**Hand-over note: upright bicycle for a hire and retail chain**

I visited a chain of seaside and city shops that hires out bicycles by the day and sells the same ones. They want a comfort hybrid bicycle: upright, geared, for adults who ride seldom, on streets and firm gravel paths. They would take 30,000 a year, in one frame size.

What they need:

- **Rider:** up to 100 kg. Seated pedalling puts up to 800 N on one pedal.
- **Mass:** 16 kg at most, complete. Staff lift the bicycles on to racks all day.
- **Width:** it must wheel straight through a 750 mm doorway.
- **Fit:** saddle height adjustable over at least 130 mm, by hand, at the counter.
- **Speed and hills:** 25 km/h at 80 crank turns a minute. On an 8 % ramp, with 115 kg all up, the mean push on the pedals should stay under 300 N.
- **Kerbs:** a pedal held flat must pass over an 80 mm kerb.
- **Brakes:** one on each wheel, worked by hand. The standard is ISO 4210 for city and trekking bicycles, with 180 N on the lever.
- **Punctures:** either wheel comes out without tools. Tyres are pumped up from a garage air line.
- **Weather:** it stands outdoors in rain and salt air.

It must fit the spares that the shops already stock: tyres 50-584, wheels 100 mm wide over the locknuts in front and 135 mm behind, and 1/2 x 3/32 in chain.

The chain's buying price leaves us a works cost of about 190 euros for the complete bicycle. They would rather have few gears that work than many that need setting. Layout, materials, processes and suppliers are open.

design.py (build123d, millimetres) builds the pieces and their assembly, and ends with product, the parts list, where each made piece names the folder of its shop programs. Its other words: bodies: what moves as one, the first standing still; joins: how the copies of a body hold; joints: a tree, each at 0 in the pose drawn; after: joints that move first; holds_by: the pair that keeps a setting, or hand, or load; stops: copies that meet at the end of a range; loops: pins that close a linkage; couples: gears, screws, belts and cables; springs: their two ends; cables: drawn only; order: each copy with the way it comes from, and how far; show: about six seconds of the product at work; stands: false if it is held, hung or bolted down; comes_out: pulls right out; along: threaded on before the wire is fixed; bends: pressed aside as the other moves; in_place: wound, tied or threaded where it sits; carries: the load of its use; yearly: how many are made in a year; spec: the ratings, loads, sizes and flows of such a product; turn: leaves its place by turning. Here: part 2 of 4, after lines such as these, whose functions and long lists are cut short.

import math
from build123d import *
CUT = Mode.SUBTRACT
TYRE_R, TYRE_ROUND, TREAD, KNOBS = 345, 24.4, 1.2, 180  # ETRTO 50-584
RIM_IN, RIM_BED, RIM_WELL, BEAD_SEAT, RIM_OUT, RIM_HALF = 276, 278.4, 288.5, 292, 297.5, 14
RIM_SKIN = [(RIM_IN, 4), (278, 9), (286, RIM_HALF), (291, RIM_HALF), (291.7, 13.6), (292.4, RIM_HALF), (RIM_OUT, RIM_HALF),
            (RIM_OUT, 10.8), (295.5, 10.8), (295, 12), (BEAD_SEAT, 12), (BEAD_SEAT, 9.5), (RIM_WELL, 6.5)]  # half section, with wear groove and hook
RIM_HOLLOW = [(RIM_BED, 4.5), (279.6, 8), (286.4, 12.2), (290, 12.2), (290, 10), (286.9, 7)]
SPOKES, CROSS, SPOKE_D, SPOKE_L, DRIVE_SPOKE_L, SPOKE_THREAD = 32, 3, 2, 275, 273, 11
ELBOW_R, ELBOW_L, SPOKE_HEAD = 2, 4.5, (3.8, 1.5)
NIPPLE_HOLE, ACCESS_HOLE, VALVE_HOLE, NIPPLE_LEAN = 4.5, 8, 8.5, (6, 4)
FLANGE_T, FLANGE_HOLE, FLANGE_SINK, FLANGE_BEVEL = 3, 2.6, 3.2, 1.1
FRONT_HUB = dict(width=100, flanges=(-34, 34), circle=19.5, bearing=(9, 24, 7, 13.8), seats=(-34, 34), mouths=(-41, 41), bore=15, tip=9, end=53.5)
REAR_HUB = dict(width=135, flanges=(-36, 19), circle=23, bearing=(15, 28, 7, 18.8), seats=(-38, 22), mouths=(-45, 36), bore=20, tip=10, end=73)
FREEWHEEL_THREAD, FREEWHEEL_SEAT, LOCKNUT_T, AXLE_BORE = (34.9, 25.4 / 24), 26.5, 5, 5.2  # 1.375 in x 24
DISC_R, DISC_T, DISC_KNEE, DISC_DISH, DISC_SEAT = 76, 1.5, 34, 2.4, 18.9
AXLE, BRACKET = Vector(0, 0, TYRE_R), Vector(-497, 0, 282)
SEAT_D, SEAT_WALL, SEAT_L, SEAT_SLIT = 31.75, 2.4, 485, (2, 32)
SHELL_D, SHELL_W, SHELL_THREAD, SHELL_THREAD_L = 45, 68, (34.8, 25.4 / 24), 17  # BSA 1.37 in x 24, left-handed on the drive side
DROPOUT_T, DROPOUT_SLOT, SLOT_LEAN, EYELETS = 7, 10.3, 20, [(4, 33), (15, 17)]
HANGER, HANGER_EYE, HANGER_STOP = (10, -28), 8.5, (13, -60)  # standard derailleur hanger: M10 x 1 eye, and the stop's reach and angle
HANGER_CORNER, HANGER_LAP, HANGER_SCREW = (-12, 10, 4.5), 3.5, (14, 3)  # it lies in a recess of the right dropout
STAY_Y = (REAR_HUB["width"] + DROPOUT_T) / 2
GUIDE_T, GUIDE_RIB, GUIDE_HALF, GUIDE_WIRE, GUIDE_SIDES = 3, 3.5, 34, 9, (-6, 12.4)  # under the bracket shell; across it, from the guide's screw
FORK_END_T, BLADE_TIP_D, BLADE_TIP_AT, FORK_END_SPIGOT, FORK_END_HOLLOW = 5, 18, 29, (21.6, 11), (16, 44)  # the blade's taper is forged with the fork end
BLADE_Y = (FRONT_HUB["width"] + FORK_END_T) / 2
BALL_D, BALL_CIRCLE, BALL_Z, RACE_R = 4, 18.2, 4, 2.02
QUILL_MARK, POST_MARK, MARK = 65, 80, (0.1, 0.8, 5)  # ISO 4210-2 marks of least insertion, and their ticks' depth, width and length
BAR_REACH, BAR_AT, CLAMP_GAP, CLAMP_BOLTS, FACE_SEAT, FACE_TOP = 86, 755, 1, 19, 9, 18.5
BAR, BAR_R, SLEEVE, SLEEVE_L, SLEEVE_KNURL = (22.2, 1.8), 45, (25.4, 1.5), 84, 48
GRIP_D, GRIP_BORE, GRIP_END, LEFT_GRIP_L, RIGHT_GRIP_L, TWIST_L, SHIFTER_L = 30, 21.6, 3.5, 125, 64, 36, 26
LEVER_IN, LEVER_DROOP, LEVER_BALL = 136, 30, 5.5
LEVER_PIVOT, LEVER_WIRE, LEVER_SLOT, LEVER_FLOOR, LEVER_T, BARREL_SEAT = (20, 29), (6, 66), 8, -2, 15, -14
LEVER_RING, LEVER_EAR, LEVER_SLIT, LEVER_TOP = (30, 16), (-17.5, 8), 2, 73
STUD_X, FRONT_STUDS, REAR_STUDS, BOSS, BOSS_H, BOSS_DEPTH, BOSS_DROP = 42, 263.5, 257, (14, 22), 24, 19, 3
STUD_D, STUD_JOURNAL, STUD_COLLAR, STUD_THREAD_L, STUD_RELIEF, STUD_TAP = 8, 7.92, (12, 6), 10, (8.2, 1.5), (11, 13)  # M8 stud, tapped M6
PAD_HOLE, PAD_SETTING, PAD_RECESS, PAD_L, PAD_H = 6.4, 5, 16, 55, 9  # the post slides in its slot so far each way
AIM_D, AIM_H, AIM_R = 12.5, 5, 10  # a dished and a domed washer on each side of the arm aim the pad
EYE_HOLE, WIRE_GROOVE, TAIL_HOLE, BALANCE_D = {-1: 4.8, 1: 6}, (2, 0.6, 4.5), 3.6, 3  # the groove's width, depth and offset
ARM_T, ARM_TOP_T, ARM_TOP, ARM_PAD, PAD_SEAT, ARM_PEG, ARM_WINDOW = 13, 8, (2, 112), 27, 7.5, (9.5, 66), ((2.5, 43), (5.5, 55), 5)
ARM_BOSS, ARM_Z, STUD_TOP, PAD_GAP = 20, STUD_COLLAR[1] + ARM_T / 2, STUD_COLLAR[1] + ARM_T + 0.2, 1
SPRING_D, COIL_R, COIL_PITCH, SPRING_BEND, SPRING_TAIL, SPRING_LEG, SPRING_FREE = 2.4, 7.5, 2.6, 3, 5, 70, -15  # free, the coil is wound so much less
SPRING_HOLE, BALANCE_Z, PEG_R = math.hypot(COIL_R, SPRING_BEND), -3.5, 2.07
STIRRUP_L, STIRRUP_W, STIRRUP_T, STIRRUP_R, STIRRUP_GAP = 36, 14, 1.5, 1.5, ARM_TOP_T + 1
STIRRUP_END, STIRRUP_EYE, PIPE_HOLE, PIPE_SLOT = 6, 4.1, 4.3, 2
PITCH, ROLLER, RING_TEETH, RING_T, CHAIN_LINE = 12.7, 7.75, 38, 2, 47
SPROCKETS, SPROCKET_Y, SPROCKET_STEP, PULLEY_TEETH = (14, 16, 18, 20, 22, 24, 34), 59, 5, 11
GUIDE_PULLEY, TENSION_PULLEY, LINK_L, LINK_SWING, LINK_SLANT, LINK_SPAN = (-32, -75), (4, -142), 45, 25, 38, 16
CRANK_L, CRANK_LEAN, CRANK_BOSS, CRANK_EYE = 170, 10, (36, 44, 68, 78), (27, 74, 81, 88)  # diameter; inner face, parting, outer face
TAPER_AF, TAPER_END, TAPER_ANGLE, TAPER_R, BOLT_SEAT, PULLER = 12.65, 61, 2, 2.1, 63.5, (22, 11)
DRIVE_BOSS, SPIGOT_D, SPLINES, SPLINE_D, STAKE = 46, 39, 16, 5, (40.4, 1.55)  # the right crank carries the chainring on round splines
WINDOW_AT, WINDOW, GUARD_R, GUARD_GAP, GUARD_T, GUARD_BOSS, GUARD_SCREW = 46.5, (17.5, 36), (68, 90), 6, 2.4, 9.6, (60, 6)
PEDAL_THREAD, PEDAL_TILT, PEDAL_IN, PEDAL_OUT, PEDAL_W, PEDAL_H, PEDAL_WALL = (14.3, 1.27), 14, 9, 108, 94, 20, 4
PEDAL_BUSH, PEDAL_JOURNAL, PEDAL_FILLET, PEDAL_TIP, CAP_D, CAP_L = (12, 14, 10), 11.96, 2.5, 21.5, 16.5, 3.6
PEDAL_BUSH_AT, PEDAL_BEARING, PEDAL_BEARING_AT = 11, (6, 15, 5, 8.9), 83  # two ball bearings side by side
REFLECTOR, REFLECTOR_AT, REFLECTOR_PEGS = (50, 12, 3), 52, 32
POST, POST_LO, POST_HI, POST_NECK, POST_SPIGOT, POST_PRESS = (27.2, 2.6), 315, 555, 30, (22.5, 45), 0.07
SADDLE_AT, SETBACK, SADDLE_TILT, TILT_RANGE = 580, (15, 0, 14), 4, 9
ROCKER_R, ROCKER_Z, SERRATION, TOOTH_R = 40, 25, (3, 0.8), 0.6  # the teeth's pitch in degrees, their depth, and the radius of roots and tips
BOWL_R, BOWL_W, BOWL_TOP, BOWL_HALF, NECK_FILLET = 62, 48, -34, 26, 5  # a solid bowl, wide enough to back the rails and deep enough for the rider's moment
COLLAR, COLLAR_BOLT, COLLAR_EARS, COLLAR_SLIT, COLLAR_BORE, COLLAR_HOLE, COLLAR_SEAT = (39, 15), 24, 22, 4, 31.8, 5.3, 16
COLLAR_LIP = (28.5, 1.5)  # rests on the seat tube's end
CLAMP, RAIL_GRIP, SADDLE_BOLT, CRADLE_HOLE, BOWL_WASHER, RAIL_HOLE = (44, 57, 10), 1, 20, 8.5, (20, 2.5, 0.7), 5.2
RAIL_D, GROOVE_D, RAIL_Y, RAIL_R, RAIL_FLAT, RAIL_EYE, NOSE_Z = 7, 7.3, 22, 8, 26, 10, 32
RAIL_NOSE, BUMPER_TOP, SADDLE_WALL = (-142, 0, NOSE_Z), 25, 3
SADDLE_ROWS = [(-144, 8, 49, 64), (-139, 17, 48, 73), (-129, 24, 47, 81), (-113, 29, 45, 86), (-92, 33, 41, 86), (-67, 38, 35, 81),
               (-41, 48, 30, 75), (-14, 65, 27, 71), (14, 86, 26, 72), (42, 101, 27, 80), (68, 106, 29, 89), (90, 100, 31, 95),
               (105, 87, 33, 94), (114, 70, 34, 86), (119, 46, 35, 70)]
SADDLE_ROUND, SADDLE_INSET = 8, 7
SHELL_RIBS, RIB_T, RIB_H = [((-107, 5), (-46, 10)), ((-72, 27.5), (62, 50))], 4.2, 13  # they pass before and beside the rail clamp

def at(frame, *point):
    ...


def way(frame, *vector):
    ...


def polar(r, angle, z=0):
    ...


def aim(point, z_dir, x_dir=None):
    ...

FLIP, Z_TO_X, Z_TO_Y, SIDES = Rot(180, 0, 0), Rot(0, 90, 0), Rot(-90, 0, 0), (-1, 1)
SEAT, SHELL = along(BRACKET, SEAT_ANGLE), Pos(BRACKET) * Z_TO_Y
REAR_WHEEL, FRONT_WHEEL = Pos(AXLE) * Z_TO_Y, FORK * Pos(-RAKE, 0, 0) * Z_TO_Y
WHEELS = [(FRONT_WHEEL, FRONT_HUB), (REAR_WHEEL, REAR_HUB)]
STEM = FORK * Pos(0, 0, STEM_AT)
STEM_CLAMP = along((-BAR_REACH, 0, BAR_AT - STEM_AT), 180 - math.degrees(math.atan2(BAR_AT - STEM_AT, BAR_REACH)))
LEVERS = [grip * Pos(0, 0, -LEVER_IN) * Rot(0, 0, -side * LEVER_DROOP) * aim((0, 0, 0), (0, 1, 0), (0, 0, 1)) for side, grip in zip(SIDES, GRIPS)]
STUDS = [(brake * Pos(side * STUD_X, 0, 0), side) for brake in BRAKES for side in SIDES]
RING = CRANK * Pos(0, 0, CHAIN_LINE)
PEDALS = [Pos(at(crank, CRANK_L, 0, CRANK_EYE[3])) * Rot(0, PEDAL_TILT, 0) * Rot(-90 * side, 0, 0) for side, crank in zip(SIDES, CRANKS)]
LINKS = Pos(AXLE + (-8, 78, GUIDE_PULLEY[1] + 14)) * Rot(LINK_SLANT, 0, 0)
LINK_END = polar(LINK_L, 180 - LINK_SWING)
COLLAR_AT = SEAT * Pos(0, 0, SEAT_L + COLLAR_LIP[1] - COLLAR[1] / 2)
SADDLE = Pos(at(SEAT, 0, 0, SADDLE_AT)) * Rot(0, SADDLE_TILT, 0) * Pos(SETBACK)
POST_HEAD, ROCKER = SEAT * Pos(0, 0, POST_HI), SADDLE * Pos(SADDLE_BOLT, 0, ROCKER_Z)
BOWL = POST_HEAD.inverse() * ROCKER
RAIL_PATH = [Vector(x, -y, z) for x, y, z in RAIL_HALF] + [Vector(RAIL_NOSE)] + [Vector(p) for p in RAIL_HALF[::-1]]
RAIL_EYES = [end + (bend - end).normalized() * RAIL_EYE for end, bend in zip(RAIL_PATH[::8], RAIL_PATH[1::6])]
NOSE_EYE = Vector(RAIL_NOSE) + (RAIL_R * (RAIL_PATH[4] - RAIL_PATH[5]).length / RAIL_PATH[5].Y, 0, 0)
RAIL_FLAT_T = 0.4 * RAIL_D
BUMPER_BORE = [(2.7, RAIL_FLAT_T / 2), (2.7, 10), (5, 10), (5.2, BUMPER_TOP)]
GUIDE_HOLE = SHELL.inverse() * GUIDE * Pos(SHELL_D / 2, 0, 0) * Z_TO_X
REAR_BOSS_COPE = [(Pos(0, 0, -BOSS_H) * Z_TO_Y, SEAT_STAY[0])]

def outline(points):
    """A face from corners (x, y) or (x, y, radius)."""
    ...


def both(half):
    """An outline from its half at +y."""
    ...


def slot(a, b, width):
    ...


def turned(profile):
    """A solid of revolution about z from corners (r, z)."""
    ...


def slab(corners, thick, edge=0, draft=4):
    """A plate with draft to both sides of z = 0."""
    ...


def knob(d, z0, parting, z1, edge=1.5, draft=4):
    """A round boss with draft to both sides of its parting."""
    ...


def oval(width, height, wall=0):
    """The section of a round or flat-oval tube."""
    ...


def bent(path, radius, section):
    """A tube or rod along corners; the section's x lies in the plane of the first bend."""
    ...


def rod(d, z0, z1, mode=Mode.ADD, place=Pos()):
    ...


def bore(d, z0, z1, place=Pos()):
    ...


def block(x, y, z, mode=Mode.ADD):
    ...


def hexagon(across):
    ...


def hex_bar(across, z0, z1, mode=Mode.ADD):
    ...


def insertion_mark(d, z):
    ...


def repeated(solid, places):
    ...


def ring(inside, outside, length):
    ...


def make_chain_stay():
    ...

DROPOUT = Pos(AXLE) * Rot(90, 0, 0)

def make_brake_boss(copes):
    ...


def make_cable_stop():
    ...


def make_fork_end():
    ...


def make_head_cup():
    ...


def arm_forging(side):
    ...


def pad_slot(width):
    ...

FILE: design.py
def make_brake_arm(side):
    (x0, y0), (x1, y1), wide = ARM_WINDOW
    with BuildPart() as arm:
        add(arm_forging(side))
        bore(STUD_D, -ARM_T, ARM_T)
        for face in SIDES:
            bore(ARM_BOSS + 1, face * ARM_T / 2, face * ARM_T)
        bore(EYE_HOLE[side], -ARM_T, ARM_T, Pos(side * ARM_TOP[0], ARM_TOP[1]))
        if side > 0:  # the wire lies in a groove under the pinch screw's washer
            with Locations((ARM_TOP[0], ARM_TOP[1] + WIRE_GROOVE[2], ARM_TOP_T / 2)):
                Box(16, WIRE_GROOVE[0], 2 * WIRE_GROOVE[1], mode=CUT)
        with BuildSketch():
            add(slot((side * x0, y0), (side * x1, y1), wide))
        extrude(amount=ARM_T, both=True, mode=CUT)
        for z0, z1, d in ((-PAD_SEAT, PAD_SEAT, PAD_HOLE), (PAD_SEAT, 20, PAD_RECESS), (-20, -PAD_SEAT, PAD_RECESS)):
            extrude(Plane.YZ.offset(z0) * pad_slot(d), z1 - z0, mode=CUT)
    return arm.part


COIL_START = math.degrees(math.atan2(SPRING_BEND, COIL_R)) - 90
COIL_END = 360 + math.degrees(math.atan2(ARM_PEG[1], ARM_PEG[0]) - math.acos((COIL_R + SPRING_D / 2 + PEG_R) / math.hypot(*ARM_PEG)))

COIL_Z, COIL_RISE = SPRING_D / 2 + 0.2, COIL_PITCH * (COIL_END - COIL_START) / 360
SPRING_TIP = polar(COIL_R, COIL_END, COIL_Z + COIL_RISE) + polar(SPRING_LEG, COIL_END + 90)


def make_brake_spring(side):
    start, end = polar(COIL_R, COIL_START, COIL_Z), polar(COIL_R, COIL_END, COIL_Z + COIL_RISE)
    with BuildPart() as spring:
        add(bent([Vector(0, -SPRING_HOLE, -SPRING_TAIL), Vector(0, -SPRING_HOLE, COIL_Z), start + polar(0.5, COIL_START + 90)], SPRING_BEND, oval(SPRING_D, SPRING_D)))
        add(Pos(0, 0, COIL_Z - SPRING_D / 2 - 0.02) * ring(2 * COIL_R - SPRING_D - 0.04, 2 * COIL_R + SPRING_D + 0.04, COIL_RISE + SPRING_D + 0.04))  # the coil
        rod(SPRING_D, 0, SPRING_LEG, place=aim(end, SPRING_TIP - end))
    return spring.part if side > 0 else spring.part.mirror(Plane.YZ)


def make_stirrup():
    inside = STIRRUP_GAP / 2
    with BuildPart() as stirrup:
        with BuildSketch(Plane.XZ):
            add(outline(both([(-STIRRUP_W / 2, inside + STIRRUP_T), (STIRRUP_L + STIRRUP_T, inside + STIRRUP_T, STIRRUP_R + STIRRUP_T)])))
            add(outline(both([(-STIRRUP_W, inside), (STIRRUP_L, inside, STIRRUP_R)])), mode=CUT)
        extrude(amount=STIRRUP_W / 2, both=True)
        fillet(stirrup.edges().filter_by(Axis.Z).group_by(Axis.X)[0], STIRRUP_END)
        bore(STIRRUP_EYE, -STIRRUP_GAP, STIRRUP_GAP)
        bore(PIPE_HOLE, STIRRUP_L, STIRRUP_L + STIRRUP_T, Z_TO_X)
        block((STIRRUP_L, STIRRUP_L + STIRRUP_T), (0, STIRRUP_W), (-PIPE_SLOT / 2, PIPE_SLOT / 2), CUT)  # the wire lifts out here, to free the wheel
    return stirrup.part


# ---- Wheels
def lacing(hub, k):
    """Where spoke k and its nipple lie in the wheel."""
    side, lead = SIDES[k % 2], SIDES[k // 2 % 2]
    nipple, angle = at(RIM_HOLES[k], 0, 0, 2.35), 360 / SPOKES * k
    hole = polar(hub["circle"], angle + lead * CROSS * 720 / SPOKES, hub["flanges"][k % 2])
    elbow, out = hole, Vector(0, 0, side * lead)
    for _ in range(3):  # the elbow stands square to the spoke
        run = (nipple - elbow).normalized()
        leg = (out - run * out.dot(run)).normalized()
        elbow = hole + leg * (ELBOW_L - FLANGE_T / 2 - 0.25)
    return aim(elbow, leg, run), aim(nipple, run)


RIM_HOLES = [Rot(0, 0, 360 / SPOKES * k) * Pos(RIM_BED, 0, 0) * Rot(0, 0, -SIDES[k // 2 % 2] * NIPPLE_LEAN[1]) * Rot(0, 90 + SIDES[k % 2] * NIPPLE_LEAN[0], 0) for k in range(SPOKES)]
VALVE = Rot(0, 0, 9.5 * 360 / SPOKES) * Z_TO_X
SPOKE_PLACES, NIPPLE_PLACES = zip(*[(wheel * spoke, wheel * nipple) for wheel, hub in WHEELS for spoke, nipple in (lacing(hub, k) for k in range(SPOKES))])


def make_rim():  # its ends are flash-butt welded, and both brake tracks are then cut bright and true across the weld
    with BuildPart() as rim:
        add(turned(both(RIM_SKIN)))
        add(turned(both(RIM_HOLLOW)), mode=CUT)
        with Locations(*RIM_HOLES):
            add(turned([(0, -5), (NIPPLE_HOLE / 2, -5), (NIPPLE_HOLE / 2, 4), (ACCESS_HOLE / 2, 5), (ACCESS_HOLE / 2, 14), (0, 14)]), mode=CUT)
        bore(VALVE_HOLE, RIM_IN - 2, BEAD_SEAT, VALVE)
    return rim.part


def make_spoke(length):
    with BuildPart() as spoke:
        add(bent([Vector(0, 0, -ELBOW_L), Vector(), Vector(length, 0, 0)], ELBOW_R, oval(SPOKE_D, SPOKE_D)))
        rod(SPOKE_HEAD[0], -ELBOW_L - SPOKE_HEAD[1], -ELBOW_L)
    return spoke.part


def flange(hub, k, inner, outer):
    """The corners of one hub flange, from the radius on its -z side to that on its +z side; the outside spokes lie along its bevel."""
    z, circle = hub["flanges"][k], hub["circle"]
    low, high = [[(root, z + side * FLANGE_T / 2, 1.6), *[(circle + 0.5, z + side * FLANGE_T / 2)] * (side == SIDES[k]),
                  (circle + 4.5, z + side * (FLANGE_T / 2 - FLANGE_BEVEL * (side == SIDES[k])), 0.8)] for side, root in zip(SIDES, (inner, outer))]
    return low + high[::-1]


def hub_turning(hub):
    outside, (left, right), (start, stop) = hub["bearing"][1], hub["seats"], hub["mouths"]
    seat, (a, b) = outside / 2 - 0.01, hub["flanges"]
    neck, barrel = seat + 3.2, outside / 2 - 1
    end = [(neck, stop)] if hub is FRONT_HUB else [  # the freewheel screws up against metal, the spoke guard lies on a step behind it
        (19.6, FREEWHEEL_SEAT - DISC_T), (DISC_SEAT, FREEWHEEL_SEAT - DISC_T), (DISC_SEAT, FREEWHEEL_SEAT), (FREEWHEEL_THREAD[0] / 2, FREEWHEEL_SEAT), (FREEWHEEL_THREAD[0] / 2, stop)]
    skin = [(neck, start), *flange(hub, 0, neck, neck), (neck, a + 4, 1.5), (barrel, a + 11, 6), (barrel, b - 11, 6), (neck, b - 4, 1.5), *flange(hub, 1, neck, end[0][0]), *end]
    inside = lambda deep: [(seat + 0.4, deep), (seat, deep - 0.4), (seat, 0), (seat - 2.5, 0), (hub["bore"] / 2, -3)]
    return turned(skin + [(r, right + z) for r, z in inside(stop - right)] + [(r, left - z) for r, z in inside(left - start)[::-1]])


def flange_holes(hub):
    """The mouths of the spoke holes, on the flanges' outer faces."""
    return [Pos(polar(hub["circle"], 360 / SPOKES * k, hub["flanges"][k % 2])) * (FLIP, Pos())[k % 2] * Pos(0, 0, FLANGE_T / 2) for k in range(SPOKES)]


def make_hub(hub):
    with BuildPart() as shell:
        add(hub_turning(hub))
        with Locations(*flange_holes(hub)):
            add(turned([(0, 0), (FLANGE_SINK / 2, 0), (FLANGE_HOLE / 2, (FLANGE_HOLE - FLANGE_SINK) / 2), (FLANGE_HOLE / 2, -FLANGE_T), (0, -FLANGE_T)]), mode=CUT)
    return shell.part


def make_axle(hub):  # M9 x 1 in front; M15 x 1 behind, with thinner tips that fit the dropouts
    r, tip, (left, right), end, step = hub["bearing"][0] / 2, hub["tip"] / 2, hub["seats"], hub["end"], hub["width"] / 2 - 0.3
    skin = [(tip, end)] + [(tip, step), (r, step)] * (tip < r)
    return turned([(AXLE_BORE / 2, -end), *[(x, -z) for x, z in skin], (r, left), (r + 1.5, left), (r + 1.5, right), (r, right), *skin[::-1], (AXLE_BORE / 2, end)])


def spacer_length(hub, k):
    return hub["width"] / 2 - LOCKNUT_T - abs(hub["mouths"][k])


def make_spacer(hub, k):
    r, foot, length = hub["bearing"][0] / 2 + 0.1, hub["bearing"][3] / 2 - 0.2, spacer_length(hub, k)
    return turned([(r, 0), (foot, 0), (foot, 0.6), (9, 2), (9, length), (r, length)])


def make_spoke_guard():
    r = DISC_SEAT + 0.15
    return turned([(r, 0), (DISC_KNEE, 0), (DISC_R, -DISC_DISH), (DISC_R, DISC_T - DISC_DISH), (DISC_KNEE, DISC_T), (r, DISC_T)])


# ---- Drive
def pitch_radius(teeth):
    return PITCH / 2 / math.sin(math.pi / teeth)


def tooth_gaps(teeth):
    """The outline of a sprocket, a roller's seat on +x."""
    r, seat = pitch_radius(teeth), ROLLER / 2 + 0.08
    foot, tip = Vector(r, 0) + polar(seat, 112), polar(r + 3.2, 180 / teeth - 50 / r)
    with BuildLine() as tooth:
        Line((tip.X, -tip.Y), (foot.X, -foot.Y))
        ThreePointArc((foot.X, -foot.Y), (r - seat, 0), foot)
        Polyline(foot, tip, Vector(tip.X, -tip.Y).rotate(Axis.Z, 360 / teeth))
    return Face(Wire([edge for k in range(teeth) for edge in tooth.line.rotate(Axis.Z, 360 / teeth * k).edges()]))


CRANK_ROWS = [(6, 68, 31, 17), (40, 69.5, 27, 16), (85, 74.5, 26, 15), (130, 79.5, 26, 13.5), (CRANK_L, 81, 26, 12)]  # along the arm: middle, wide, thick


def crank_forging(side):
    with BuildPart() as crank:
        for x, z, wide, thick in CRANK_ROWS:
            with BuildSketch(Plane.YZ.offset(x)):
                with Locations((0, z)):
                    add(outline([(-wide / 2, 0), (1 - wide / 2, thick / 2, 4), (wide / 2 - 1, thick / 2, 4), (wide / 2, 0), (wide / 2 - 1, -thick / 2, 4), (1 - wide / 2, -thick / 2, 4)]))
        loft()
        add(knob(DRIVE_BOSS if side > 0 else CRANK_BOSS[0], *CRANK_BOSS[1:], 2))
        add(Pos(CRANK_L, 0) * knob(*CRANK_EYE))
    return crank.part


def taper(z0, z1):
    """The square taper of the bracket spindle."""
    with BuildPart() as square:
        for z in (z0, z1):
            with BuildSketch(Plane.XY.offset(z)):
                RectangleRounded(*[TAPER_AF + 2 * (TAPER_END - z) * math.tan(math.radians(TAPER_ANGLE))] * 2, TAPER_R)
        loft()
    return square.part


def splined(play=0):
    """The section of the chainring's seat."""
    with BuildSketch() as face:
        Circle(SPIGOT_D / 2 + play)
        with PolarLocations(SPIGOT_D / 2, SPLINES):
            Circle(SPLINE_D / 2 - play, mode=CUT)
    return face.sketch

def make_crank(side, staked=True):
    inner, outer, shoulder = CRANK_BOSS[1], CRANK_BOSS[3], CHAIN_LINE + RING_T / 2
    with BuildPart() as crank:
        add(crank_forging(side))
        if side > 0:  # the chainring's seat, staked over after fitting
            bore(DRIVE_BOSS, inner, shoulder)
            extrude(Pos(0, 0, shoulder) * splined(), -RING_T if staked else inner - shoulder)
            if staked:
                rod(STAKE[0], shoulder - RING_T - STAKE[1], shoulder - RING_T)
        add(taper(inner - 1, BOLT_SEAT + 1), mode=CUT)
        bore(PULLER[0] - 1, BOLT_SEAT, outer)
        bore(PULLER[0], outer - PULLER[1], outer)  # M22 x 1, for the puller
        bore(PEDAL_THREAD[0], 0, 100, Pos(CRANK_L, 0))
    return crank.part


def make_chainring():
    with BuildPart() as chainring:
        with BuildSketch(Plane.XY.offset(-RING_T / 2)):
            add(tooth_gaps(RING_TEETH))
            add(splined(0.05), mode=CUT)
            with PolarLocations(WINDOW_AT, 3):
                Ellipse(*WINDOW, mode=CUT)
            with PolarLocations(GUARD_SCREW[0], 3, 60):
                with Locations((0, GUARD_SCREW[1]), (0, -GUARD_SCREW[1])):
                    Circle(2, mode=CUT)
        extrude(amount=RING_T)
    return chainring.part


def make_chain_guard():
    (inner, outer), foot, top = GUARD_R, RING_T / 2, GUARD_GAP + GUARD_T
    with BuildPart() as guard:
        add(turned([(inner, top), (inner + 0.2, foot), (inner + 2, foot), (inner + 2.2, GUARD_GAP), (outer, GUARD_GAP), (outer - 0.1, top, 1.5)]))
        with BuildSketch(Plane.XY.offset(GUARD_GAP)):
            with PolarLocations(GUARD_SCREW[0] + 2, 3, 60):
                RectangleRounded(16, 24, 5)
        extrude(amount=GUARD_T)
        for side, d in ((1, 3.8), (-1, 2.8)):  # a screw passes one boss and bites in the other guard's
            with PolarLocations(0, 3, 60):
                with Locations((GUARD_SCREW[0], side * GUARD_SCREW[1])):
                    add(knob(8.4, foot, GUARD_GAP, GUARD_BOSS, 0, 1.5))
                    add(turned([(0, 0), (d / 2 + 0.07, 0), (d / 2, GUARD_GAP), (d / 2 + 0.04, GUARD_BOSS), (0, GUARD_BOSS)]), mode=CUT)
    return guard.part


def make_pedal_spindle():
    r, seat, end, collar = PEDAL_THREAD[0] / 2, PEDAL_BEARING[0] / 2, PEDAL_BEARING_AT, PEDAL_IN - 1
    with BuildPart() as spindle:
        add(turned([(0, -12), (r, -12), (r, 0), (9, 0), (9, collar), (PEDAL_JOURNAL / 2, collar, PEDAL_FILLET), (PEDAL_JOURNAL / 2, 24), (4, end - 2), (4, end), (seat, end), (seat, end + PEDAL_TIP), (0, end + PEDAL_TIP)]))
        for side in SIDES:  # flats for a 15 mm spanner
            block((side * 7.5, side * 10), (-9, 9), (0, PEDAL_IN), CUT)
    return spindle.part


def make_pedal_body():
    """x along the spindle, z up."""
    half, inside = PEDAL_W / 2, PEDAL_W / 2 - PEDAL_WALL
    with BuildPart() as body:
        add(slab(both([(PEDAL_IN, half - 8, 5), (PEDAL_IN + 9, half, 5), (PEDAL_OUT - 20, half, 6), (PEDAL_OUT, half - 12, 6)]), PEDAL_H, 0, 1))
        add(slab(both([(PEDAL_IN + PEDAL_WALL, inside - 6.5, 3), (PEDAL_IN + PEDAL_WALL + 7, inside, 3), (REFLECTOR_AT - 28, inside), (REFLECTOR_AT - 25, inside - 2), (REFLECTOR_AT - 2.5, inside - 2, 1)]), PEDAL_H + 2, 0, -1), mode=CUT)
        add(slab(both([(REFLECTOR_AT + 2.5, inside - 2, 1), (REFLECTOR_AT + 25, inside - 2), (REFLECTOR_AT + 28, inside), (PEDAL_OUT - 21, inside, 3), (PEDAL_OUT - 10, inside - 6.5, 2)]), PEDAL_H + 2, 0, -1), mode=CUT)
        add(Z_TO_X * turned([(0, PEDAL_IN), (9.6, PEDAL_IN), (9.6, 24), (8.8, 36), (8.2, PEDAL_BEARING_AT - 10), (10.4, PEDAL_BEARING_AT - 2), (10.4, PEDAL_OUT + 1), (0, PEDAL_OUT + 1)]))
        with Locations(*[(x, y, 0) for x in (22, 42, 62, 82) for y in (2.1 - half, half - 2.1)], *[(PEDAL_OUT - 5, y, 0) for y in (-23, 23)]):
            add(knob(3.4, -PEDAL_H / 2 - 1.6, 0, PEDAL_H / 2 + 1.6, 0, 2))  # studs that grip the shoe
        for core in pedal_cores():
            add(core, mode=CUT)
    return body.part


def pedal_cores():
    """The rooms that the four slides leave: inner bore, outer bore with its windows, and two reflector pockets."""
    end, bush, seat, cores = PEDAL_BEARING_AT, PEDAL_BUSH[1] / 2 - 0.04, PEDAL_BEARING[1] / 2 - 0.04, []
    waist = [(0, end - 2), (5.2, end - 2)]  # the two core pins meet short of the bearings' shoulder
    with BuildPart() as outer:
        add(Z_TO_X * turned([*waist, (5.3, end), (seat, end), (seat, end + 11), (CAP_D / 2 - 0.15, end + 12), (CAP_D / 2, PEDAL_OUT - CAP_L), (CAP_D / 2, 140), (0, 140)]))
        with BuildSketch(Plane.YZ.offset(PEDAL_OUT - 8)):
            with Locations(*[(y, 0) for y in (-28.5, -16.5, 16.5, 28.5)]):
                RectangleRounded(9, 13.5, 1.2)
        extrude(amount=140 - PEDAL_OUT + 8, taper=-1)
    for side in SIDES:
        with BuildPart() as pocket:
            with Locations(Pos(REFLECTOR_AT, side * (PEDAL_W / 2 - REFLECTOR[2]), 0) * Rot(-90 * side, 0, 0)):
                block(*[(-size / 2 - 0.15, size / 2 + 0.15) for size in REFLECTOR[:2]], (0, 40))
                for x in (-REFLECTOR_PEGS / 2, REFLECTOR_PEGS / 2):
                    block((x - 2, x + 2), (-1.5, 1.5), (-4.3, 0))
        cores.append(pocket.part)
    return [Z_TO_X * turned([(0, -30), (bush, -30), (bush, PEDAL_BUSH_AT + PEDAL_BUSH[2]), (6.5, PEDAL_BUSH_AT + PEDAL_BUSH[2]), *waist[::-1]]), outer.part, *cores]


def make_pedal_cap():  # a soft plug with a ring that bites in the bore
    r = CAP_D / 2 + 0.2
    return turned([(0, 0), (r - 1.6, 0), (r - 1.5, -CAP_L), (r - 0.5, -CAP_L), (r + 0.15, 1.4 - CAP_L), (r, 2 - CAP_L), (r, 0), (9.8, 0), (9.75, 1.6, 0.8), (0, 1.6)])


# ---- Seat
def post_turning():
    r, length, socket = POST[0] / 2, POST_HI - POST_LO, POST_SPIGOT[0] / 2
    floor = length - POST_SPIGOT[1] - 2
    return turned([(r - POST[1], 0), (r - 0.5, 0), (r, 0.5), (r, length), (socket + 1, length), (socket, length - 1), (socket, floor), (r - POST[1], floor - 1)])


def make_seatpost():
    with BuildPart() as post:
        add(post_turning())
        insertion_mark(POST[0], POST_MARK)
    return post.part


def serrations(count):
    """The corners (x, z, radius) of so many of the rocker's teeth, about its centre."""
    pitch, depth = SERRATION
    return [(*tuple(polar(ROCKER_R + depth / 2 * (-1) ** k, k * pitch / 2 - 90))[:2], TOOTH_R) for k in range(-count, count + 1)]


BOWL_SEAT = [*serrations(23), (0, 0)]
BOWL_SLOT = BOWL_R * math.tan(math.radians(TILT_RANGE))
SPIGOT_SKIN = [((POST_SPIGOT[0] + POST_PRESS) / 2 + r, z, *radius) for r, z, *radius in [(-0.6, -POST_SPIGOT[1]), (0, 2 - POST_SPIGOT[1]), (0, 0, 1)]]


def post_head_forging():
    stock, foot = POST_SPIGOT[0] / 2 + 1.3, -POST_SPIGOT[1]
    top = [(BOWL_HALF, BOWL_TOP, 4), (-BOWL_HALF, BOWL_TOP), (-90, BOWL_TOP - 11)]  # it falls away in front, under the tilted rails
    with BuildPart() as head:
        add(turned([(0, foot - 2), (stock, foot - 1), (stock, -3, 2), (POST_NECK / 2, -1), (POST_NECK / 2, 50), (0, 50)]))
        with Locations(BOWL * Z_TO_Y):
            Sphere(BOWL_R)
        fillet(head.edges(Select.NEW), NECK_FILLET)
        add(BOWL * Rot(90, 0, 0) * slab([(-90, -120), (BOWL_HALF, -120), *top], BOWL_W, 2), mode=Mode.INTERSECT)
        add(BOWL * Z_TO_Y * turned([(0, -25), (ROCKER_R - 1.5, -25), (ROCKER_R - 3, 0), (ROCKER_R - 1.5, 25), (0, 25)]), mode=CUT)
    return head.part


def make_post_head():  # its spigot is pressed deep into the post
    foot = -POST_SPIGOT[1]
    with BuildPart() as head:
        add(post_head_forging())
        add(turned([(0, foot), *SPIGOT_SKIN, (POST_NECK / 2 + 1, 0), (POST_NECK / 2 + 1, foot - 5), (0, foot - 5)]), mode=CUT)
        extrude(BOWL * (Plane.XZ * outline(BOWL_SEAT)), BOWL_W, both=True, mode=CUT)
        extrude(BOWL * slot((-BOWL_SLOT, 0), (BOWL_SLOT, 0), CRADLE_HOLE), BOWL_R, dir=way(BOWL, 0, 0, -1), mode=CUT)
    return head.part


def make_bowl_washer():
    d, thick, rim = BOWL_WASHER
    with BuildPart() as washer:
        add(ring(CRADLE_HOLE, d, thick + rim))
        with Locations((0, 0, thick + BOWL_R)):
            Sphere(BOWL_R, mode=CUT)
    return washer.part


def rail_grooves(facing):
    """They clear a painted rail at their sides, and bear on it at their floors."""
    for side in SIDES:
        bore(GROOVE_D, -60, 60, Pos(0, side * RAIL_Y, facing * (GROOVE_D - RAIL_D) / 2) * Z_TO_X)


CRADLE = [*serrations(22), *[(x, -RAIL_GRIP - ROCKER_Z, radius) for x, _, radius in serrations(22)[::-44]]]  # as long as the rail clamp


def make_cradle():
    """The toothed rocker under the rails."""
    with BuildPart() as cradle:
        extrude(Pos(0, 0, ROCKER_Z) * (Plane.XZ * outline(CRADLE)), CLAMP[1] / 2, both=True)
        rail_grooves(1)
        bore(CRADLE_HOLE, -ROCKER_R, 0)
    return cradle.part


def rail_clamp_forging():
    with BuildPart() as clamp:
        with BuildSketch(Plane.XY.offset(RAIL_GRIP)):
            with Locations((SADDLE_BOLT, 0)):
                RectangleRounded(*CLAMP[:2], 7)
        extrude(amount=CLAMP[2], taper=7)
        fillet(clamp.edges().group_by(Axis.Z)[-1], 2)
        rail_grooves(-1)
    return clamp.part


def make_rail_clamp():
    with BuildPart() as clamp:
        add(rail_clamp_forging())
        bore(8, 0, 20, Pos(SADDLE_BOLT, 0))
    return clamp.part


def collar_forging():
    d, high = COLLAR
    with BuildPart() as collar:
        add(knob(d, -high / 2, 0, high / 2, 1.2))
        add(slab(both([(8, COLLAR_EARS / 2 + 1.5), (COLLAR_BOLT + 7.5, COLLAR_EARS / 2 + 1.5, 3)]), high - 1, 1.2))
        add(turned([(0, high), (COLLAR_LIP[0] / 2, high), (COLLAR_LIP[0] / 2 - 1.5, 0), (SEAT_D / 2, -high), (0, -high)]), mode=CUT)
    return collar.part


def make_seat_collar():
    with BuildPart() as collar:
        add(collar_forging())
        bore(COLLAR_BORE, -COLLAR[1], COLLAR[1] / 2 - COLLAR_LIP[1])
        bore(COLLAR_LIP[0], 0, COLLAR[1])
        block((0, 40), (-COLLAR_SLIT / 2, COLLAR_SLIT / 2), (-COLLAR[1], COLLAR[1]), CUT)
        for z0, z1, d in ((-20, 20, COLLAR_HOLE), (COLLAR_EARS / 2, 30, COLLAR_SEAT), (-30, -COLLAR_EARS / 2, COLLAR_SEAT)):
            bore(d, z0, z1, Pos(COLLAR_BOLT, 0) * Z_TO_Y)
    return collar.part


def make_saddle_rail():
    blend, wide = 1.2 * RAIL_D, 1.96 * RAIL_D
    ends = [aim(end, bend - end, (0, 0, 1)) for end, bend in zip(RAIL_PATH[::8], RAIL_PATH[1::6])]
    start, stop = (at(end, 0, 0, RAIL_FLAT + blend) for end in ends)
    with BuildPart() as rail:
        add(bent([start, *RAIL_PATH[1:-1], stop], RAIL_R, oval(RAIL_D, RAIL_D)))
        for end, eye in zip(ends, RAIL_EYES):
            extrude(end * oval(RAIL_FLAT_T, wide), RAIL_FLAT)
            loft([end * Pos(0, 0, RAIL_FLAT) * oval(RAIL_FLAT_T, wide), end * Pos(0, 0, RAIL_FLAT + blend) * oval(RAIL_D, RAIL_D)])
            bore(RAIL_HOLE, -5, 5, Pos(eye))
    return rail.part


def under_saddle(lift):
    """All that lies under the saddle's underside, raised by lift."""
    line = [(x, low + lift) for x, _, low, _ in SADDLE_ROWS[3:-3:2]]
    line = [(-220, 52 + lift), (-150, 49 + lift), *line, (125, 35.5 + lift), (180, 39 + lift)]
    with BuildPart() as room:
        with BuildSketch(Plane.XZ):
            with BuildLine():
                Spline(*line)
                Polyline(line[-1], (line[-1][0], -60), (line[0][0], -60), line[0])
            make_face()
        extrude(amount=170, both=True)
    return room.part


def make_saddle_pad():
    with BuildPart() as pad:
        for x, half, low, top in SADDLE_ROWS:
            mid = low + SADDLE_ROUND
            shape = [(1, mid), (0.95, mid + 0.45 * (top - mid)), (0.8, mid + 0.8 * (top - mid)), (0.45, mid + 0.97 * (top - mid))]
            side = [(0.5 * half, low - 9), (half - min(5, half / 4), low - 2)] + [(half * f, z) for f, z in shape]
            with BuildSketch(Plane.YZ.offset(x)):
                with BuildLine():
                    Spline((0, low - 10), *side, (0, top), *[(-y, z) for y, z in side[::-1]], periodic=True)
                make_face()
        body = loft()
        for side in SIDES:
            seam = Plane((10, 0, 50), x_dir=(-side * 0.35, 1, 0), z_dir=(1, side * 0.35, -0.55))
            skin = seam.to_local_coords(section(pad.part, seam, mode=Mode.PRIVATE).face())
            with BuildPart(mode=Mode.PRIVATE) as groove:
                block((0, side * 150), (-99, 99), (0, 1.5))
                extrude(scale(skin, 0.975, about=skin.center(), mode=Mode.PRIVATE), 2, both=True, mode=CUT)
            add(seam * groove.part, mode=CUT)
        with BuildPart(mode=Mode.PRIVATE) as piping:  # the seam round the lower edge
            add(under_saddle(SADDLE_ROUND + 1))
            add(under_saddle(SADDLE_ROUND - 1), mode=CUT)
            add(scale(body, (1.006, 1.018, 1), about=(0, 0, 0), mode=Mode.PRIVATE), mode=Mode.INTERSECT)
        add(piping.part)
        add(under_saddle(0), mode=CUT)
    return pad.part


def make_saddle_shell():
    edge = [(x - 0.03 * x, half - SADDLE_INSET) for x, half, _, _ in SADDLE_ROWS[2:-1]]
    with BuildPart() as shell:
        with BuildSketch():
            with BuildLine():
                Spline((-138, 0), *edge, (117, 0), *[(x, -y) for x, y in edge[::-1]], periodic=True)
            make_face()
        extrude(amount=60)
        add(under_saddle(-SADDLE_WALL), mode=CUT)
        with BuildPart(mode=Mode.PRIVATE) as ribs:
            for side, ends in ((side, ends) for side in SIDES for ends in SHELL_RIBS):
                extrude(Pos(0, 0, 60) * slot(*[(x, side * y) for x, y in ends], RIB_T), -55, taper=1)
            add(under_saddle(-SADDLE_WALL - RIB_H), mode=CUT)
        add(ribs.part)
        for eye, foot, seat in [(NOSE_EYE, NOSE_Z - 2, NOSE_Z + RAIL_D / 2)] + [(eye, 15, BUMPER_TOP) for eye in RAIL_EYES]:
            with Locations((eye.X, eye.Y)):
                add(turned([(1.9, foot), (4.3, foot), (4.9, 55), (1.9, 55)]))
                add(turned([(8, seat), (10, seat), (10.6, 55), (7.4, 55)]) if eye is NOSE_EYE else turned([(13, seat), (15.4, seat), (16.4, 55), (12.4, 55)]))
                bore(3.8, 0, 60)
        add(under_saddle(0), mode=Mode.INTERSECT)
    return shell.part


def make_bumper():
    foot = RAIL_FLAT_T / 2
    ribs = [(14, foot, 2), (17.5, 8, 1.5), (16, 10, 1), (18.5, 12, 1), (18.5, 16, 1), (16.5, 17.5, 1), (18.5, 19, 1), (18.5, BUMPER_TOP, 1)]
    return turned(ribs + BUMPER_BORE[::-1])


# ---- Bought units
TYRE_INSIDE = [(BEAD_SEAT - 0.03, 9.5), (298.5, 7.5), (311, 19.5), (327, 19.5), (339, 8)]


def make_tyre():
    centre, crown = TYRE_R - TREAD - TYRE_ROUND, TYRE_R - TREAD
    with BuildPart() as carcass:
        with BuildSketch(Plane.XZ):
            with BuildLine():
                ThreePointArc((RIM_OUT, 10.8), (crown, 0), (RIM_OUT, -10.8))
                Polyline(both(RIM_SKIN[7:10] + [(BEAD_SEAT - 0.03, 12)] + TYRE_INSIDE))
            make_face()
        revolve(axis=Axis.Z)
    with BuildPart() as diamond:
        extrude(outline([(0, -5), (3.9, 0), (0, 5), (-3.9, 0)]), TREAD + 0.3, taper=10)
    rows = [Rot(0, 0, 360 / KNOBS * (k + row % 2 / 2)) * Pos(centre, 0, 0) * Rot(0, 90 + 11.5 * row, 0) * Pos(0, 0, TYRE_ROUND - 0.3) for row in range(-5, 6) for k in range(KNOBS)]
    return Part(Compound([carcass.part.solid(), *repeated(diamond.part.solid(), rows)]).wrapped)


def make_inner_tube():
    with BuildPart() as tube:
        skin = both([(r, z - 0.3) for r, z in TYRE_INSIDE[1:]])  # faceted
        add(turned(skin))
        add(turned([(0.95 * r + 0.05 * (TYRE_R - TYRE_ROUND), 0.95 * z) for r, z in skin]), mode=CUT)
        rod(8, RIM_IN - 12, RIM_OUT + 1.5, place=VALVE)  # car valve with its cap
        rod(8.2, RIM_IN - 24, RIM_IN - 12, place=VALVE)
    return tube.part


def make_rim_tape():
    with BuildPart() as tape:
        add(Pos(0, 0, -6.4) * ring(2 * RIM_WELL - 0.06, 2 * RIM_WELL + 1.4, 12.8))
        bore(VALVE_HOLE, RIM_IN, BEAD_SEAT, VALVE)
    return tape.part


def make_nipple():
    with BuildPart() as nipple:
        add(turned([(SPOKE_D / 2, -13), (1.8, -13), (1.8, -9), (2, -8.5), (2, -2.2), (2.9, -0.8), (2.9, 1), (SPOKE_D / 2, 1.6)]))
    return nipple.part


def make_ball_ring():
    with BuildPart() as cage:
        Torus(BALL_CIRCLE, BALL_D / 2)  # the room that the balls sweep
    return cage.part


def make_skewer(grip, lever):
    with BuildPart() as skewer:
        rod(5, -grip - 12, 0)
        add(turned([(0, 0), (7.8, 0), (7.8, 4), (7, 6), (7, 19, 2), (0, 19)]))
        with BuildSketch(Plane.XZ):
            add(outline([(-7, 7, 3), (8, 7, 3), (20, 13, 20), (lever, 7, 1.4), (lever, 10.5, 1.4), (22, 18, 30), (-7, 20, 5)]))
        extrude(amount=5.5, both=True)
        extrude(slot((0.55 * lever, 0), (0.8 * lever, 0), 4), 20, mode=CUT)
    return skewer.part


def make_skewer_nut():
    return turned([(2.5, 0), (7.8, 0), (7.8, 6), (6, 14, 2), (2.5, 14)])


def make_bracket_cartridge():
    r, half = SHELL_THREAD[0] / 2, SHELL_W / 2
    return turned([(9.1, 4 - half), (15, 4 - half), (15, half - 14), (r, half - 14), (r, half), (19.5, half), (19.5, half + 2), (9.1, half + 2)])


def make_bracket_cup():
    r = SHELL_THREAD[0] / 2
    return turned([(15, -14), (r, -14), (r, 0), (19.5, 0), (19.5, 2), (12, 2), (12, -4), (15, -4)])


def make_bracket_spindle():
    with BuildPart() as spindle:
        rod(18, -42, 42)
        for end in (Pos(), FLIP):
            add(end * taper(42, TAPER_END))
            bore(8, TAPER_END - 18, TAPER_END, end)
    return spindle.part


def make_crank_bolt():
    with BuildPart() as bolt:
        rod(8, -18, 0)
        add(turned([(0, 0), (9.5, 0), (9.5, 3), (10.2, 4), (10.2, 12.5), (6.5, 13.5), (0, 13.5)]))
        hex_bar(8, 6, 14, CUT)
    return bolt.part


def make_freewheel_body():
    return turned([(FREEWHEEL_THREAD[0] / 2, FREEWHEEL_SEAT), (20, FREEWHEEL_SEAT), (20, 61), (22.5, 61), (22.5, 62), (11.5, 62), (11.5, 38), (FREEWHEEL_THREAD[0] / 2, 38)])


def make_sprockets():
    with BuildPart() as cluster:
        rod(46, 27.5, 60.9)
        extrude([Pos(0, 0, SPROCKET_Y - k * SPROCKET_STEP - 0.9) * tooth_gaps(teeth) for k, teeth in enumerate(SPROCKETS)], 1.8, dir=(0, 0, 1))
        bore(40.1, 0, 70)
    return cluster.part


def make_pulley():
    with BuildPart() as pulley:
        extrude(tooth_gaps(PULLEY_TEETH), 1, both=True)
        rod(20, -4, 4)
        bore(8.1, -4, 4)
    return pulley.part

def clevis(place, back):
    """Two cheeks and the pins that the derailleur's links turn on."""
    with Locations(place):
        for side in SIDES:
            block((-6, 6), (-6, LINK_SPAN + 6), (side * 6.1, side * 9.5))
        block((back * 5.5, back * 12), (-6, LINK_SPAN + 6), (-9.5, 9.5))
        for y in (0, LINK_SPAN):
            rod(4, -10.5, 10.5, place=Pos(0, y))


HANGER_AT = Pos(0, STAY_Y + DROPOUT_T / 2, 0) * DROPOUT
HANGER_BOLT = Pos(AXLE + (HANGER[0], STAY_Y + DROPOUT_T / 2, HANGER[1])) * Z_TO_Y
PULLEYS = [Pos(AXLE + (x, SPROCKET_Y, z)) * Z_TO_Y for x, z in (GUIDE_PULLEY, TENSION_PULLEY)]


def make_derailleur_base():
    links = HANGER_BOLT.inverse() * LINKS
    with BuildPart() as base:
        rod(10, -DROPOUT_T, 0)
        add(turned([(0, 0), (10, 0), (10, 18, 2), (0, 18)]))
        hex_bar(5, 13, 18, CUT)
        clevis(links, 1)
        rod(12, 0, (at(links, 13, 8, 0) - Vector(0, 0, 9)).length, place=aim((0, 0, 9), at(links, 13, 8, 0) - Vector(0, 0, 9)))
        rod(9, 11, 32, place=links * Pos(0, 12, -4) * Z_TO_X)  # the cable's barrel
        with Locations(Rot(0, 0, -HANGER_STOP[1])):  # the stop screw in its lug
            block((0, 15), (-10, -4), (0.2, 7))
            block((9, 15), (-10, -4), (-6, 7))
            rod(4, -16, 0, place=Pos(HANGER_STOP[0] - 2.2, 0, -3) * Z_TO_Y)
    return base.part


def make_derailleur_link():
    with BuildPart() as link:
        with BuildSketch():
            add(slot((0, 0), (LINK_L, 0), 8))
            with Locations((0, 0), (LINK_L, 0)):
                Circle(2.05, mode=CUT)
        extrude(amount=6, both=True)
    return link.part


def make_derailleur_knuckle():
    links = PULLEYS[0].inverse() * LINKS * Pos(LINK_END)
    with BuildPart() as knuckle:
        rod(22, 5.8, 24)  # holds the wound spring that turns the cage back and keeps the chain taut
        clevis(links, -1)
        rod(9, 0, (at(links, -10, -3, 0) - Vector(-5, 0, 14)).length, place=aim((-5, 0, 14), at(links, -10, -3, 0) - Vector(-5, 0, 14)))
        bore(8.1, 0, 20)
    return knuckle.part


def make_derailleur_cage():
    low = (PULLEYS[0].inverse() * PULLEYS[1]).position
    with BuildPart() as cage:
        for side in SIDES:
            with BuildSketch(Plane.XY.offset(side * 4.2)):
                add(slot((0, 0), low, 24))
                with Locations((0, 0), low):
                    Circle(19)
            extrude(amount=side * 1.5)
        rod(8, -6.7, 19.9)
        rod(8, -6.7, 6.7, place=Pos(low))
    return cage.part


def chain_pins():
    """The chain's pins, from the chainring over the smallest sprocket and round both pulleys."""
    wheels = [(at(RING, 0, 0, 0), RING_TEETH, 1), (AXLE + (0, SPROCKET_Y, 0), SPROCKETS[0], 1), (PULLEYS[0].position, PULLEY_TEETH, -1), (PULLEYS[1].position, PULLEY_TEETH, 1)]
    on = lambda wheel, angle: wheel[0] + Vector(math.sin(angle), 0, math.cos(angle)) * pitch_radius(wheel[1]) * wheel[2]
    runs = []
    for a, b in zip(wheels, wheels[1:] + wheels[:1]):
        dx, _, dz = b[0] - a[0]
        runs.append(math.atan2(-dz, dx) + math.asin((a[2] * pitch_radius(a[1]) - b[2] * pitch_radius(b[1])) / math.hypot(dx, dz)))
    pins, ahead = [], (math.radians(-CRANK_LEAN) - runs[-1]) % math.tau * RING_TEETH / math.tau % 1
    for wheel, after, enter, leave in zip(wheels, wheels[1:] + wheels[:1], runs[-1:] + runs[:-1], runs):
        wrap = (wheel[2] * (leave - enter)) % math.tau * wheel[1] / math.tau
        while ahead < wrap:
            pins.append(on(wheel, enter + wheel[2] * ahead * math.tau / wheel[1]))
            ahead += 1
        a, b, ahead = on(wheel, leave), on(after, leave), ahead - wrap
        while ahead < (b - a).length / PITCH:
            pins.append(a + (b - a).normalized() * ahead * PITCH)
            ahead += 1
        ahead -= (b - a).length / PITCH
    return pins


CHAIN_PINS = chain_pins()


def meshed(place):
    """A sprocket's place, turned until its teeth lie between the chain's rollers."""
    pin = (place.inverse() * Pos(min(CHAIN_PINS, key=lambda p: round((p - place.position).length, 2)))).position
    return place * Rot(0, 0, math.degrees(math.atan2(pin.Y, pin.X)))


def make_chain():
    links, plate = [], outline(both([(-10.4, 1.7), (-8, 4.1), (-4.7, 4.1), (0, 2.9), (4.7, 4.1), (8, 4.1), (10.4, 1.7)]))
    for inside, across in ((1.25, 6.7), (2.4, 3.2)):  # an inner link with its rollers, an outer one with its pins
        with BuildPart() as link:
            for side in SIDES:
                extrude(Pos(0, 0, side * inside) * plate, side * 1.05)
                extrude(Pos(side * PITCH / 2, 0) * hexagon(across), inside, both=True)
        links.append(link.part.solid())
    pairs = zip(CHAIN_PINS, CHAIN_PINS[1:] + CHAIN_PINS[:1])
    places = [aim((a + b) / 2, (b - a).cross(Vector(0, 1, 0).cross(b - a)), b - a) for a, b in pairs]
    return Part(Compound(repeated(links[0], places[::2]) + repeated(links[1], places[1::2])).wrapped)


def make_shifter_housing():
    with BuildPart() as housing:
        with BuildSketch(Plane.YZ):
            add(outline([(-20, -20, 19), (20, -20, 19), (20, 27, 9), (-4, 31, 16), (-20, 12, 18)]))
        extrude(amount=SHIFTER_L)
        fillet(housing.edges().group_by(Axis.X)[0] + housing.edges().group_by(Axis.X)[-1], 4)
        rod(25, 0, SHIFTER_L + TWIST_L, place=Z_TO_X)  # the sleeve that the twist grip turns on
        rod(10, 15, 36, place=Pos(6, 0, 18) * Z_TO_Y)  # the cable's barrel
        bore(BAR[0], -1, 100, Z_TO_X)
    return housing.part


def make_twist_grip():
    ribs = [(r, z) for k in range(4) for r, z in ((17.5 - 0.4 * k, 10 + 6 * k), (17.5 - 0.4 * k, 14 + 6 * k), (16.3 - 0.4 * k, 15 + 6 * k))]
    return turned([(12.55, 0.1), (20, 0.1), (20, 6, 2), *ribs, (15.5, TWIST_L - 0.2), (12.55, TWIST_L - 0.2)])


PAD_FACE, PAD_T = STUD_X - RIM_HALF - PAD_GAP, 10


def make_brake_pad():
    """z along the post, outward; the block follows the rim's curve."""
    arc = math.degrees((PAD_L - PAD_H) / BEAD_SEAT)
    with BuildPart() as pad:
        with BuildSketch(Plane.XY.offset(-PAD_FACE)):
            SlotArc(CenterArc((0, -BEAD_SEAT), BEAD_SEAT, 90 - arc / 2, arc, mode=Mode.PRIVATE), PAD_H)
        extrude(amount=PAD_T)
    return pad.part


def make_pad_post():
    with BuildPart() as post:
        rod(6, PAD_T - PAD_FACE, PAD_SEAT + AIM_H + 9)
        rod(10, PAD_T - PAD_FACE, -PAD_SEAT - AIM_H)
    return post.part


def make_aiming_washer(domed):
    with BuildPart() as washer:
        add(ring(6.1, AIM_D - 0.5, AIM_H) if domed else ring(7.6, AIM_D, AIM_H - 2.2))
        with Locations((0, 0, AIM_R + 0.8)):
            Sphere(AIM_R, mode=Mode.INTERSECT if domed else CUT)
    return washer.part


NOODLE_END = Vector(STIRRUP_L - 8, 30, 0) + polar(30, 175) + polar(20, 85)


def make_guide_pipe():
    corner = Vector(STIRRUP_L - 8 - 30 * math.tan(math.radians(47.5)), 0, 0)
    with BuildPart() as pipe:
        add(bent([Vector(STIRRUP_L - 4, 0, 0), corner, NOODLE_END], 30, oval(5, 5)))
        rod(6, STIRRUP_L - 5, STIRRUP_L, place=Z_TO_X)
        rod(3.5, STIRRUP_L, STIRRUP_L + 6, place=Z_TO_X)
        rod(6.6, -14, 0, place=aim(NOODLE_END, NOODLE_END - corner))
    return pipe.part


def make_boot():
    folds = [(r, z) for k in range(4) for r, z in ((3.2, 4 + 4 * k), (4.2, 6 + 4 * k))]
    return turned([(1.65, 0), (3.2, 0), *folds, (2, 25), (0.9, 25), (0.9, 6), (1.65, 5)])


def make_rivet_nut():
    return turned([(2.5, -12), (3.45, -12), (3.45, 0), (5, 0), (5, 1), (2.8, 1), (2.8, -6.5), (2.5, -6.5)])


def make_screw(d, length, head, high, key=0, edge=0.5):
    with BuildPart() as screw:
        add(turned([(0, -length), (d / 2 - 0.1 * d, -length), (d / 2, 0.1 * d - length), (d / 2, 0), (head / 2, 0), (head / 2, high, edge), (0, high)]))
        if key:
            hex_bar(key, 0.45 * high, high, CUT)
        else:
            with PolarLocations(0, 2, 0, 180):
                block((-0.45 * d, 0.45 * d), (-0.4, 0.4), (0.4 * high, high), CUT)
    return screw.part


def make_nut(d, across, high, insert=0):
    with BuildPart() as nut:
        hex_bar(across, 0, high)
        rod(0.94 * across, 0, high + insert)
        bore(d, 0, high + insert)
    return nut.part


def make_rivet(d, grip):
    head = [(d / 2, 0), (0.875 * d, 0), (0.875 * d, 0.6 * d, 0.58 * d), (0, 0.6 * d)]
    return turned(head + [(r, -grip - z, *radius) for r, z, *radius in head[::-1]])


def make_reflector():
    with BuildPart() as reflector:
        block(*[(-size / 2, size / 2) for size in REFLECTOR[:2]], (0, REFLECTOR[2]))
        with Locations((-REFLECTOR_PEGS / 2, 0), (REFLECTOR_PEGS / 2, 0)):  # split pegs with barbs
            add(turned([(0, 0), (1.45, 0), (1.45, -3.05), (1.85, -3.05), (1.1, -5), (0, -5)]))
            block((-2, 2), (-0.8, 0.8), (-5, 0), CUT)
    return reflector.part


# ---- Assembly
def each(name, first, last):
    return [f"{name}-{k}" for k in range(first, last + 1)]


def thread(male, d, pitch, z0, z1, place=Pos()):
    return {"male": male, "d": d, "pitch": pitch, "from": at(place, 0, 0, z0), "to": at(place, 0, 0, z1)}


def hub_ends(z):
    """Frames on the four hub ends that look outward, at a distance z(hub, k) from the wheel's middle."""
    return [wheel * turn * Pos(0, 0, z(hub, k)) for wheel, hub in WHEELS for k, turn in enumerate((FLIP, Pos()))]


BEARINGS = hub_ends(lambda hub, k: abs(hub["seats"][k])) + [REAR_WHEEL * Pos(0, 0, REAR_HUB["seats"][1] + REAR_HUB["bearing"][2])]
SPACERS = hub_ends(lambda hub, k: abs(hub["mouths"][k]))
LOCKNUTS = hub_ends(lambda hub, k: hub["width"] / 2 - LOCKNUT_T)
FRONT_GRIP, REAR_GRIP, COLLAR_GRIP = 2 * BLADE_Y + FORK_END_T, 2 * STAY_Y + DROPOUT_T, COLLAR_EARS
SKEWERS = [FRONT_WHEEL * Rot(0, 0, -50) * Pos(0, 0, FRONT_GRIP / 2), REAR_WHEEL * FLIP * Pos(0, 0, REAR_GRIP / 2),
           COLLAR_AT * Pos(COLLAR_BOLT, 0, 0) * Z_TO_Y * Rot(0, 0, 165) * Pos(0, 0, COLLAR_GRIP / 2)]
SKEWER_NUTS = [skewer * Pos(0, 0, -grip) * FLIP for skewer, grip in zip(SKEWERS, (FRONT_GRIP, REAR_GRIP, COLLAR_GRIP))]
BARRELS = [lever * Pos(BARREL_SEAT, LEVER_WIRE[1], 0) * Rot(0, -90, 0) for lever in LEVERS]
SHIFTER = LEVERS[1] * Pos(LEVER_IN - RIGHT_GRIP_L - TWIST_L - SHIFTER_L - 0.5, 0, 0)
FACE_SCREWS = [STEM * STEM_CLAMP * Pos(side * CLAMP_BOLTS, 0, FACE_SEAT) for side in SIDES]
LEVER_SCREWS = [lever * Pos(0, LEVER_EAR[0], side * LEVER_EAR[1]) * Rot(90 - 90 * side, 0, 0) for side, lever in zip(SIDES, LEVERS)]
BALANCE_SCREWS = [stud * Pos(side * (SPRING_D / 2 + 10), -SPRING_HOLE, BALANCE_Z) * Rot(0, 90 * side, 0) for stud, side in STUDS]
RAIL_SCREWS = [SADDLE * Pos(eye) * FLIP * Pos(0, 0, RAIL_FLAT_T / 2) for eye in RAIL_EYES]
NOSE_WASHER = SADDLE * Pos(NOSE_EYE) * FLIP * Pos(0, 0, RAIL_D / 2)
SADDLE_WASHER = ROCKER * Pos(0, 0, -BOWL_R - BOWL_WASHER[1])
HANGER_SCREW_AT, GUIDE_SCREW_AT = HANGER_AT * Pos(*HANGER_SCREW) * FLIP, SHELL * GUIDE_HOLE * Pos(0, 0, GUIDE_T + 0.2)
PEDAL_BEARINGS = [pedal * Pos(0, 0, PEDAL_BEARING_AT + k * PEDAL_BEARING[2]) for pedal in PEDALS for k in (0, 1)]

if __name__ == "__main__":
    chain_stay, stop, fork_end, rear_boss = make_chain_stay(), make_cable_stop(), make_fork_end(), make_brake_boss(REAR_BOSS_COPE)
    cup, ball_ring, rivet_nut = make_head_cup(), make_ball_ring(), make_rivet_nut()
    rim, nipple, tape, tube, tyre = make_rim(), make_nipple(), make_rim_tape(), make_inner_tube(), make_tyre()
    spoke, drive_spoke, dished, domed = make_spoke(SPOKE_L), make_spoke(DRIVE_SPOKE_L), make_aiming_washer(False), make_aiming_washer(True)
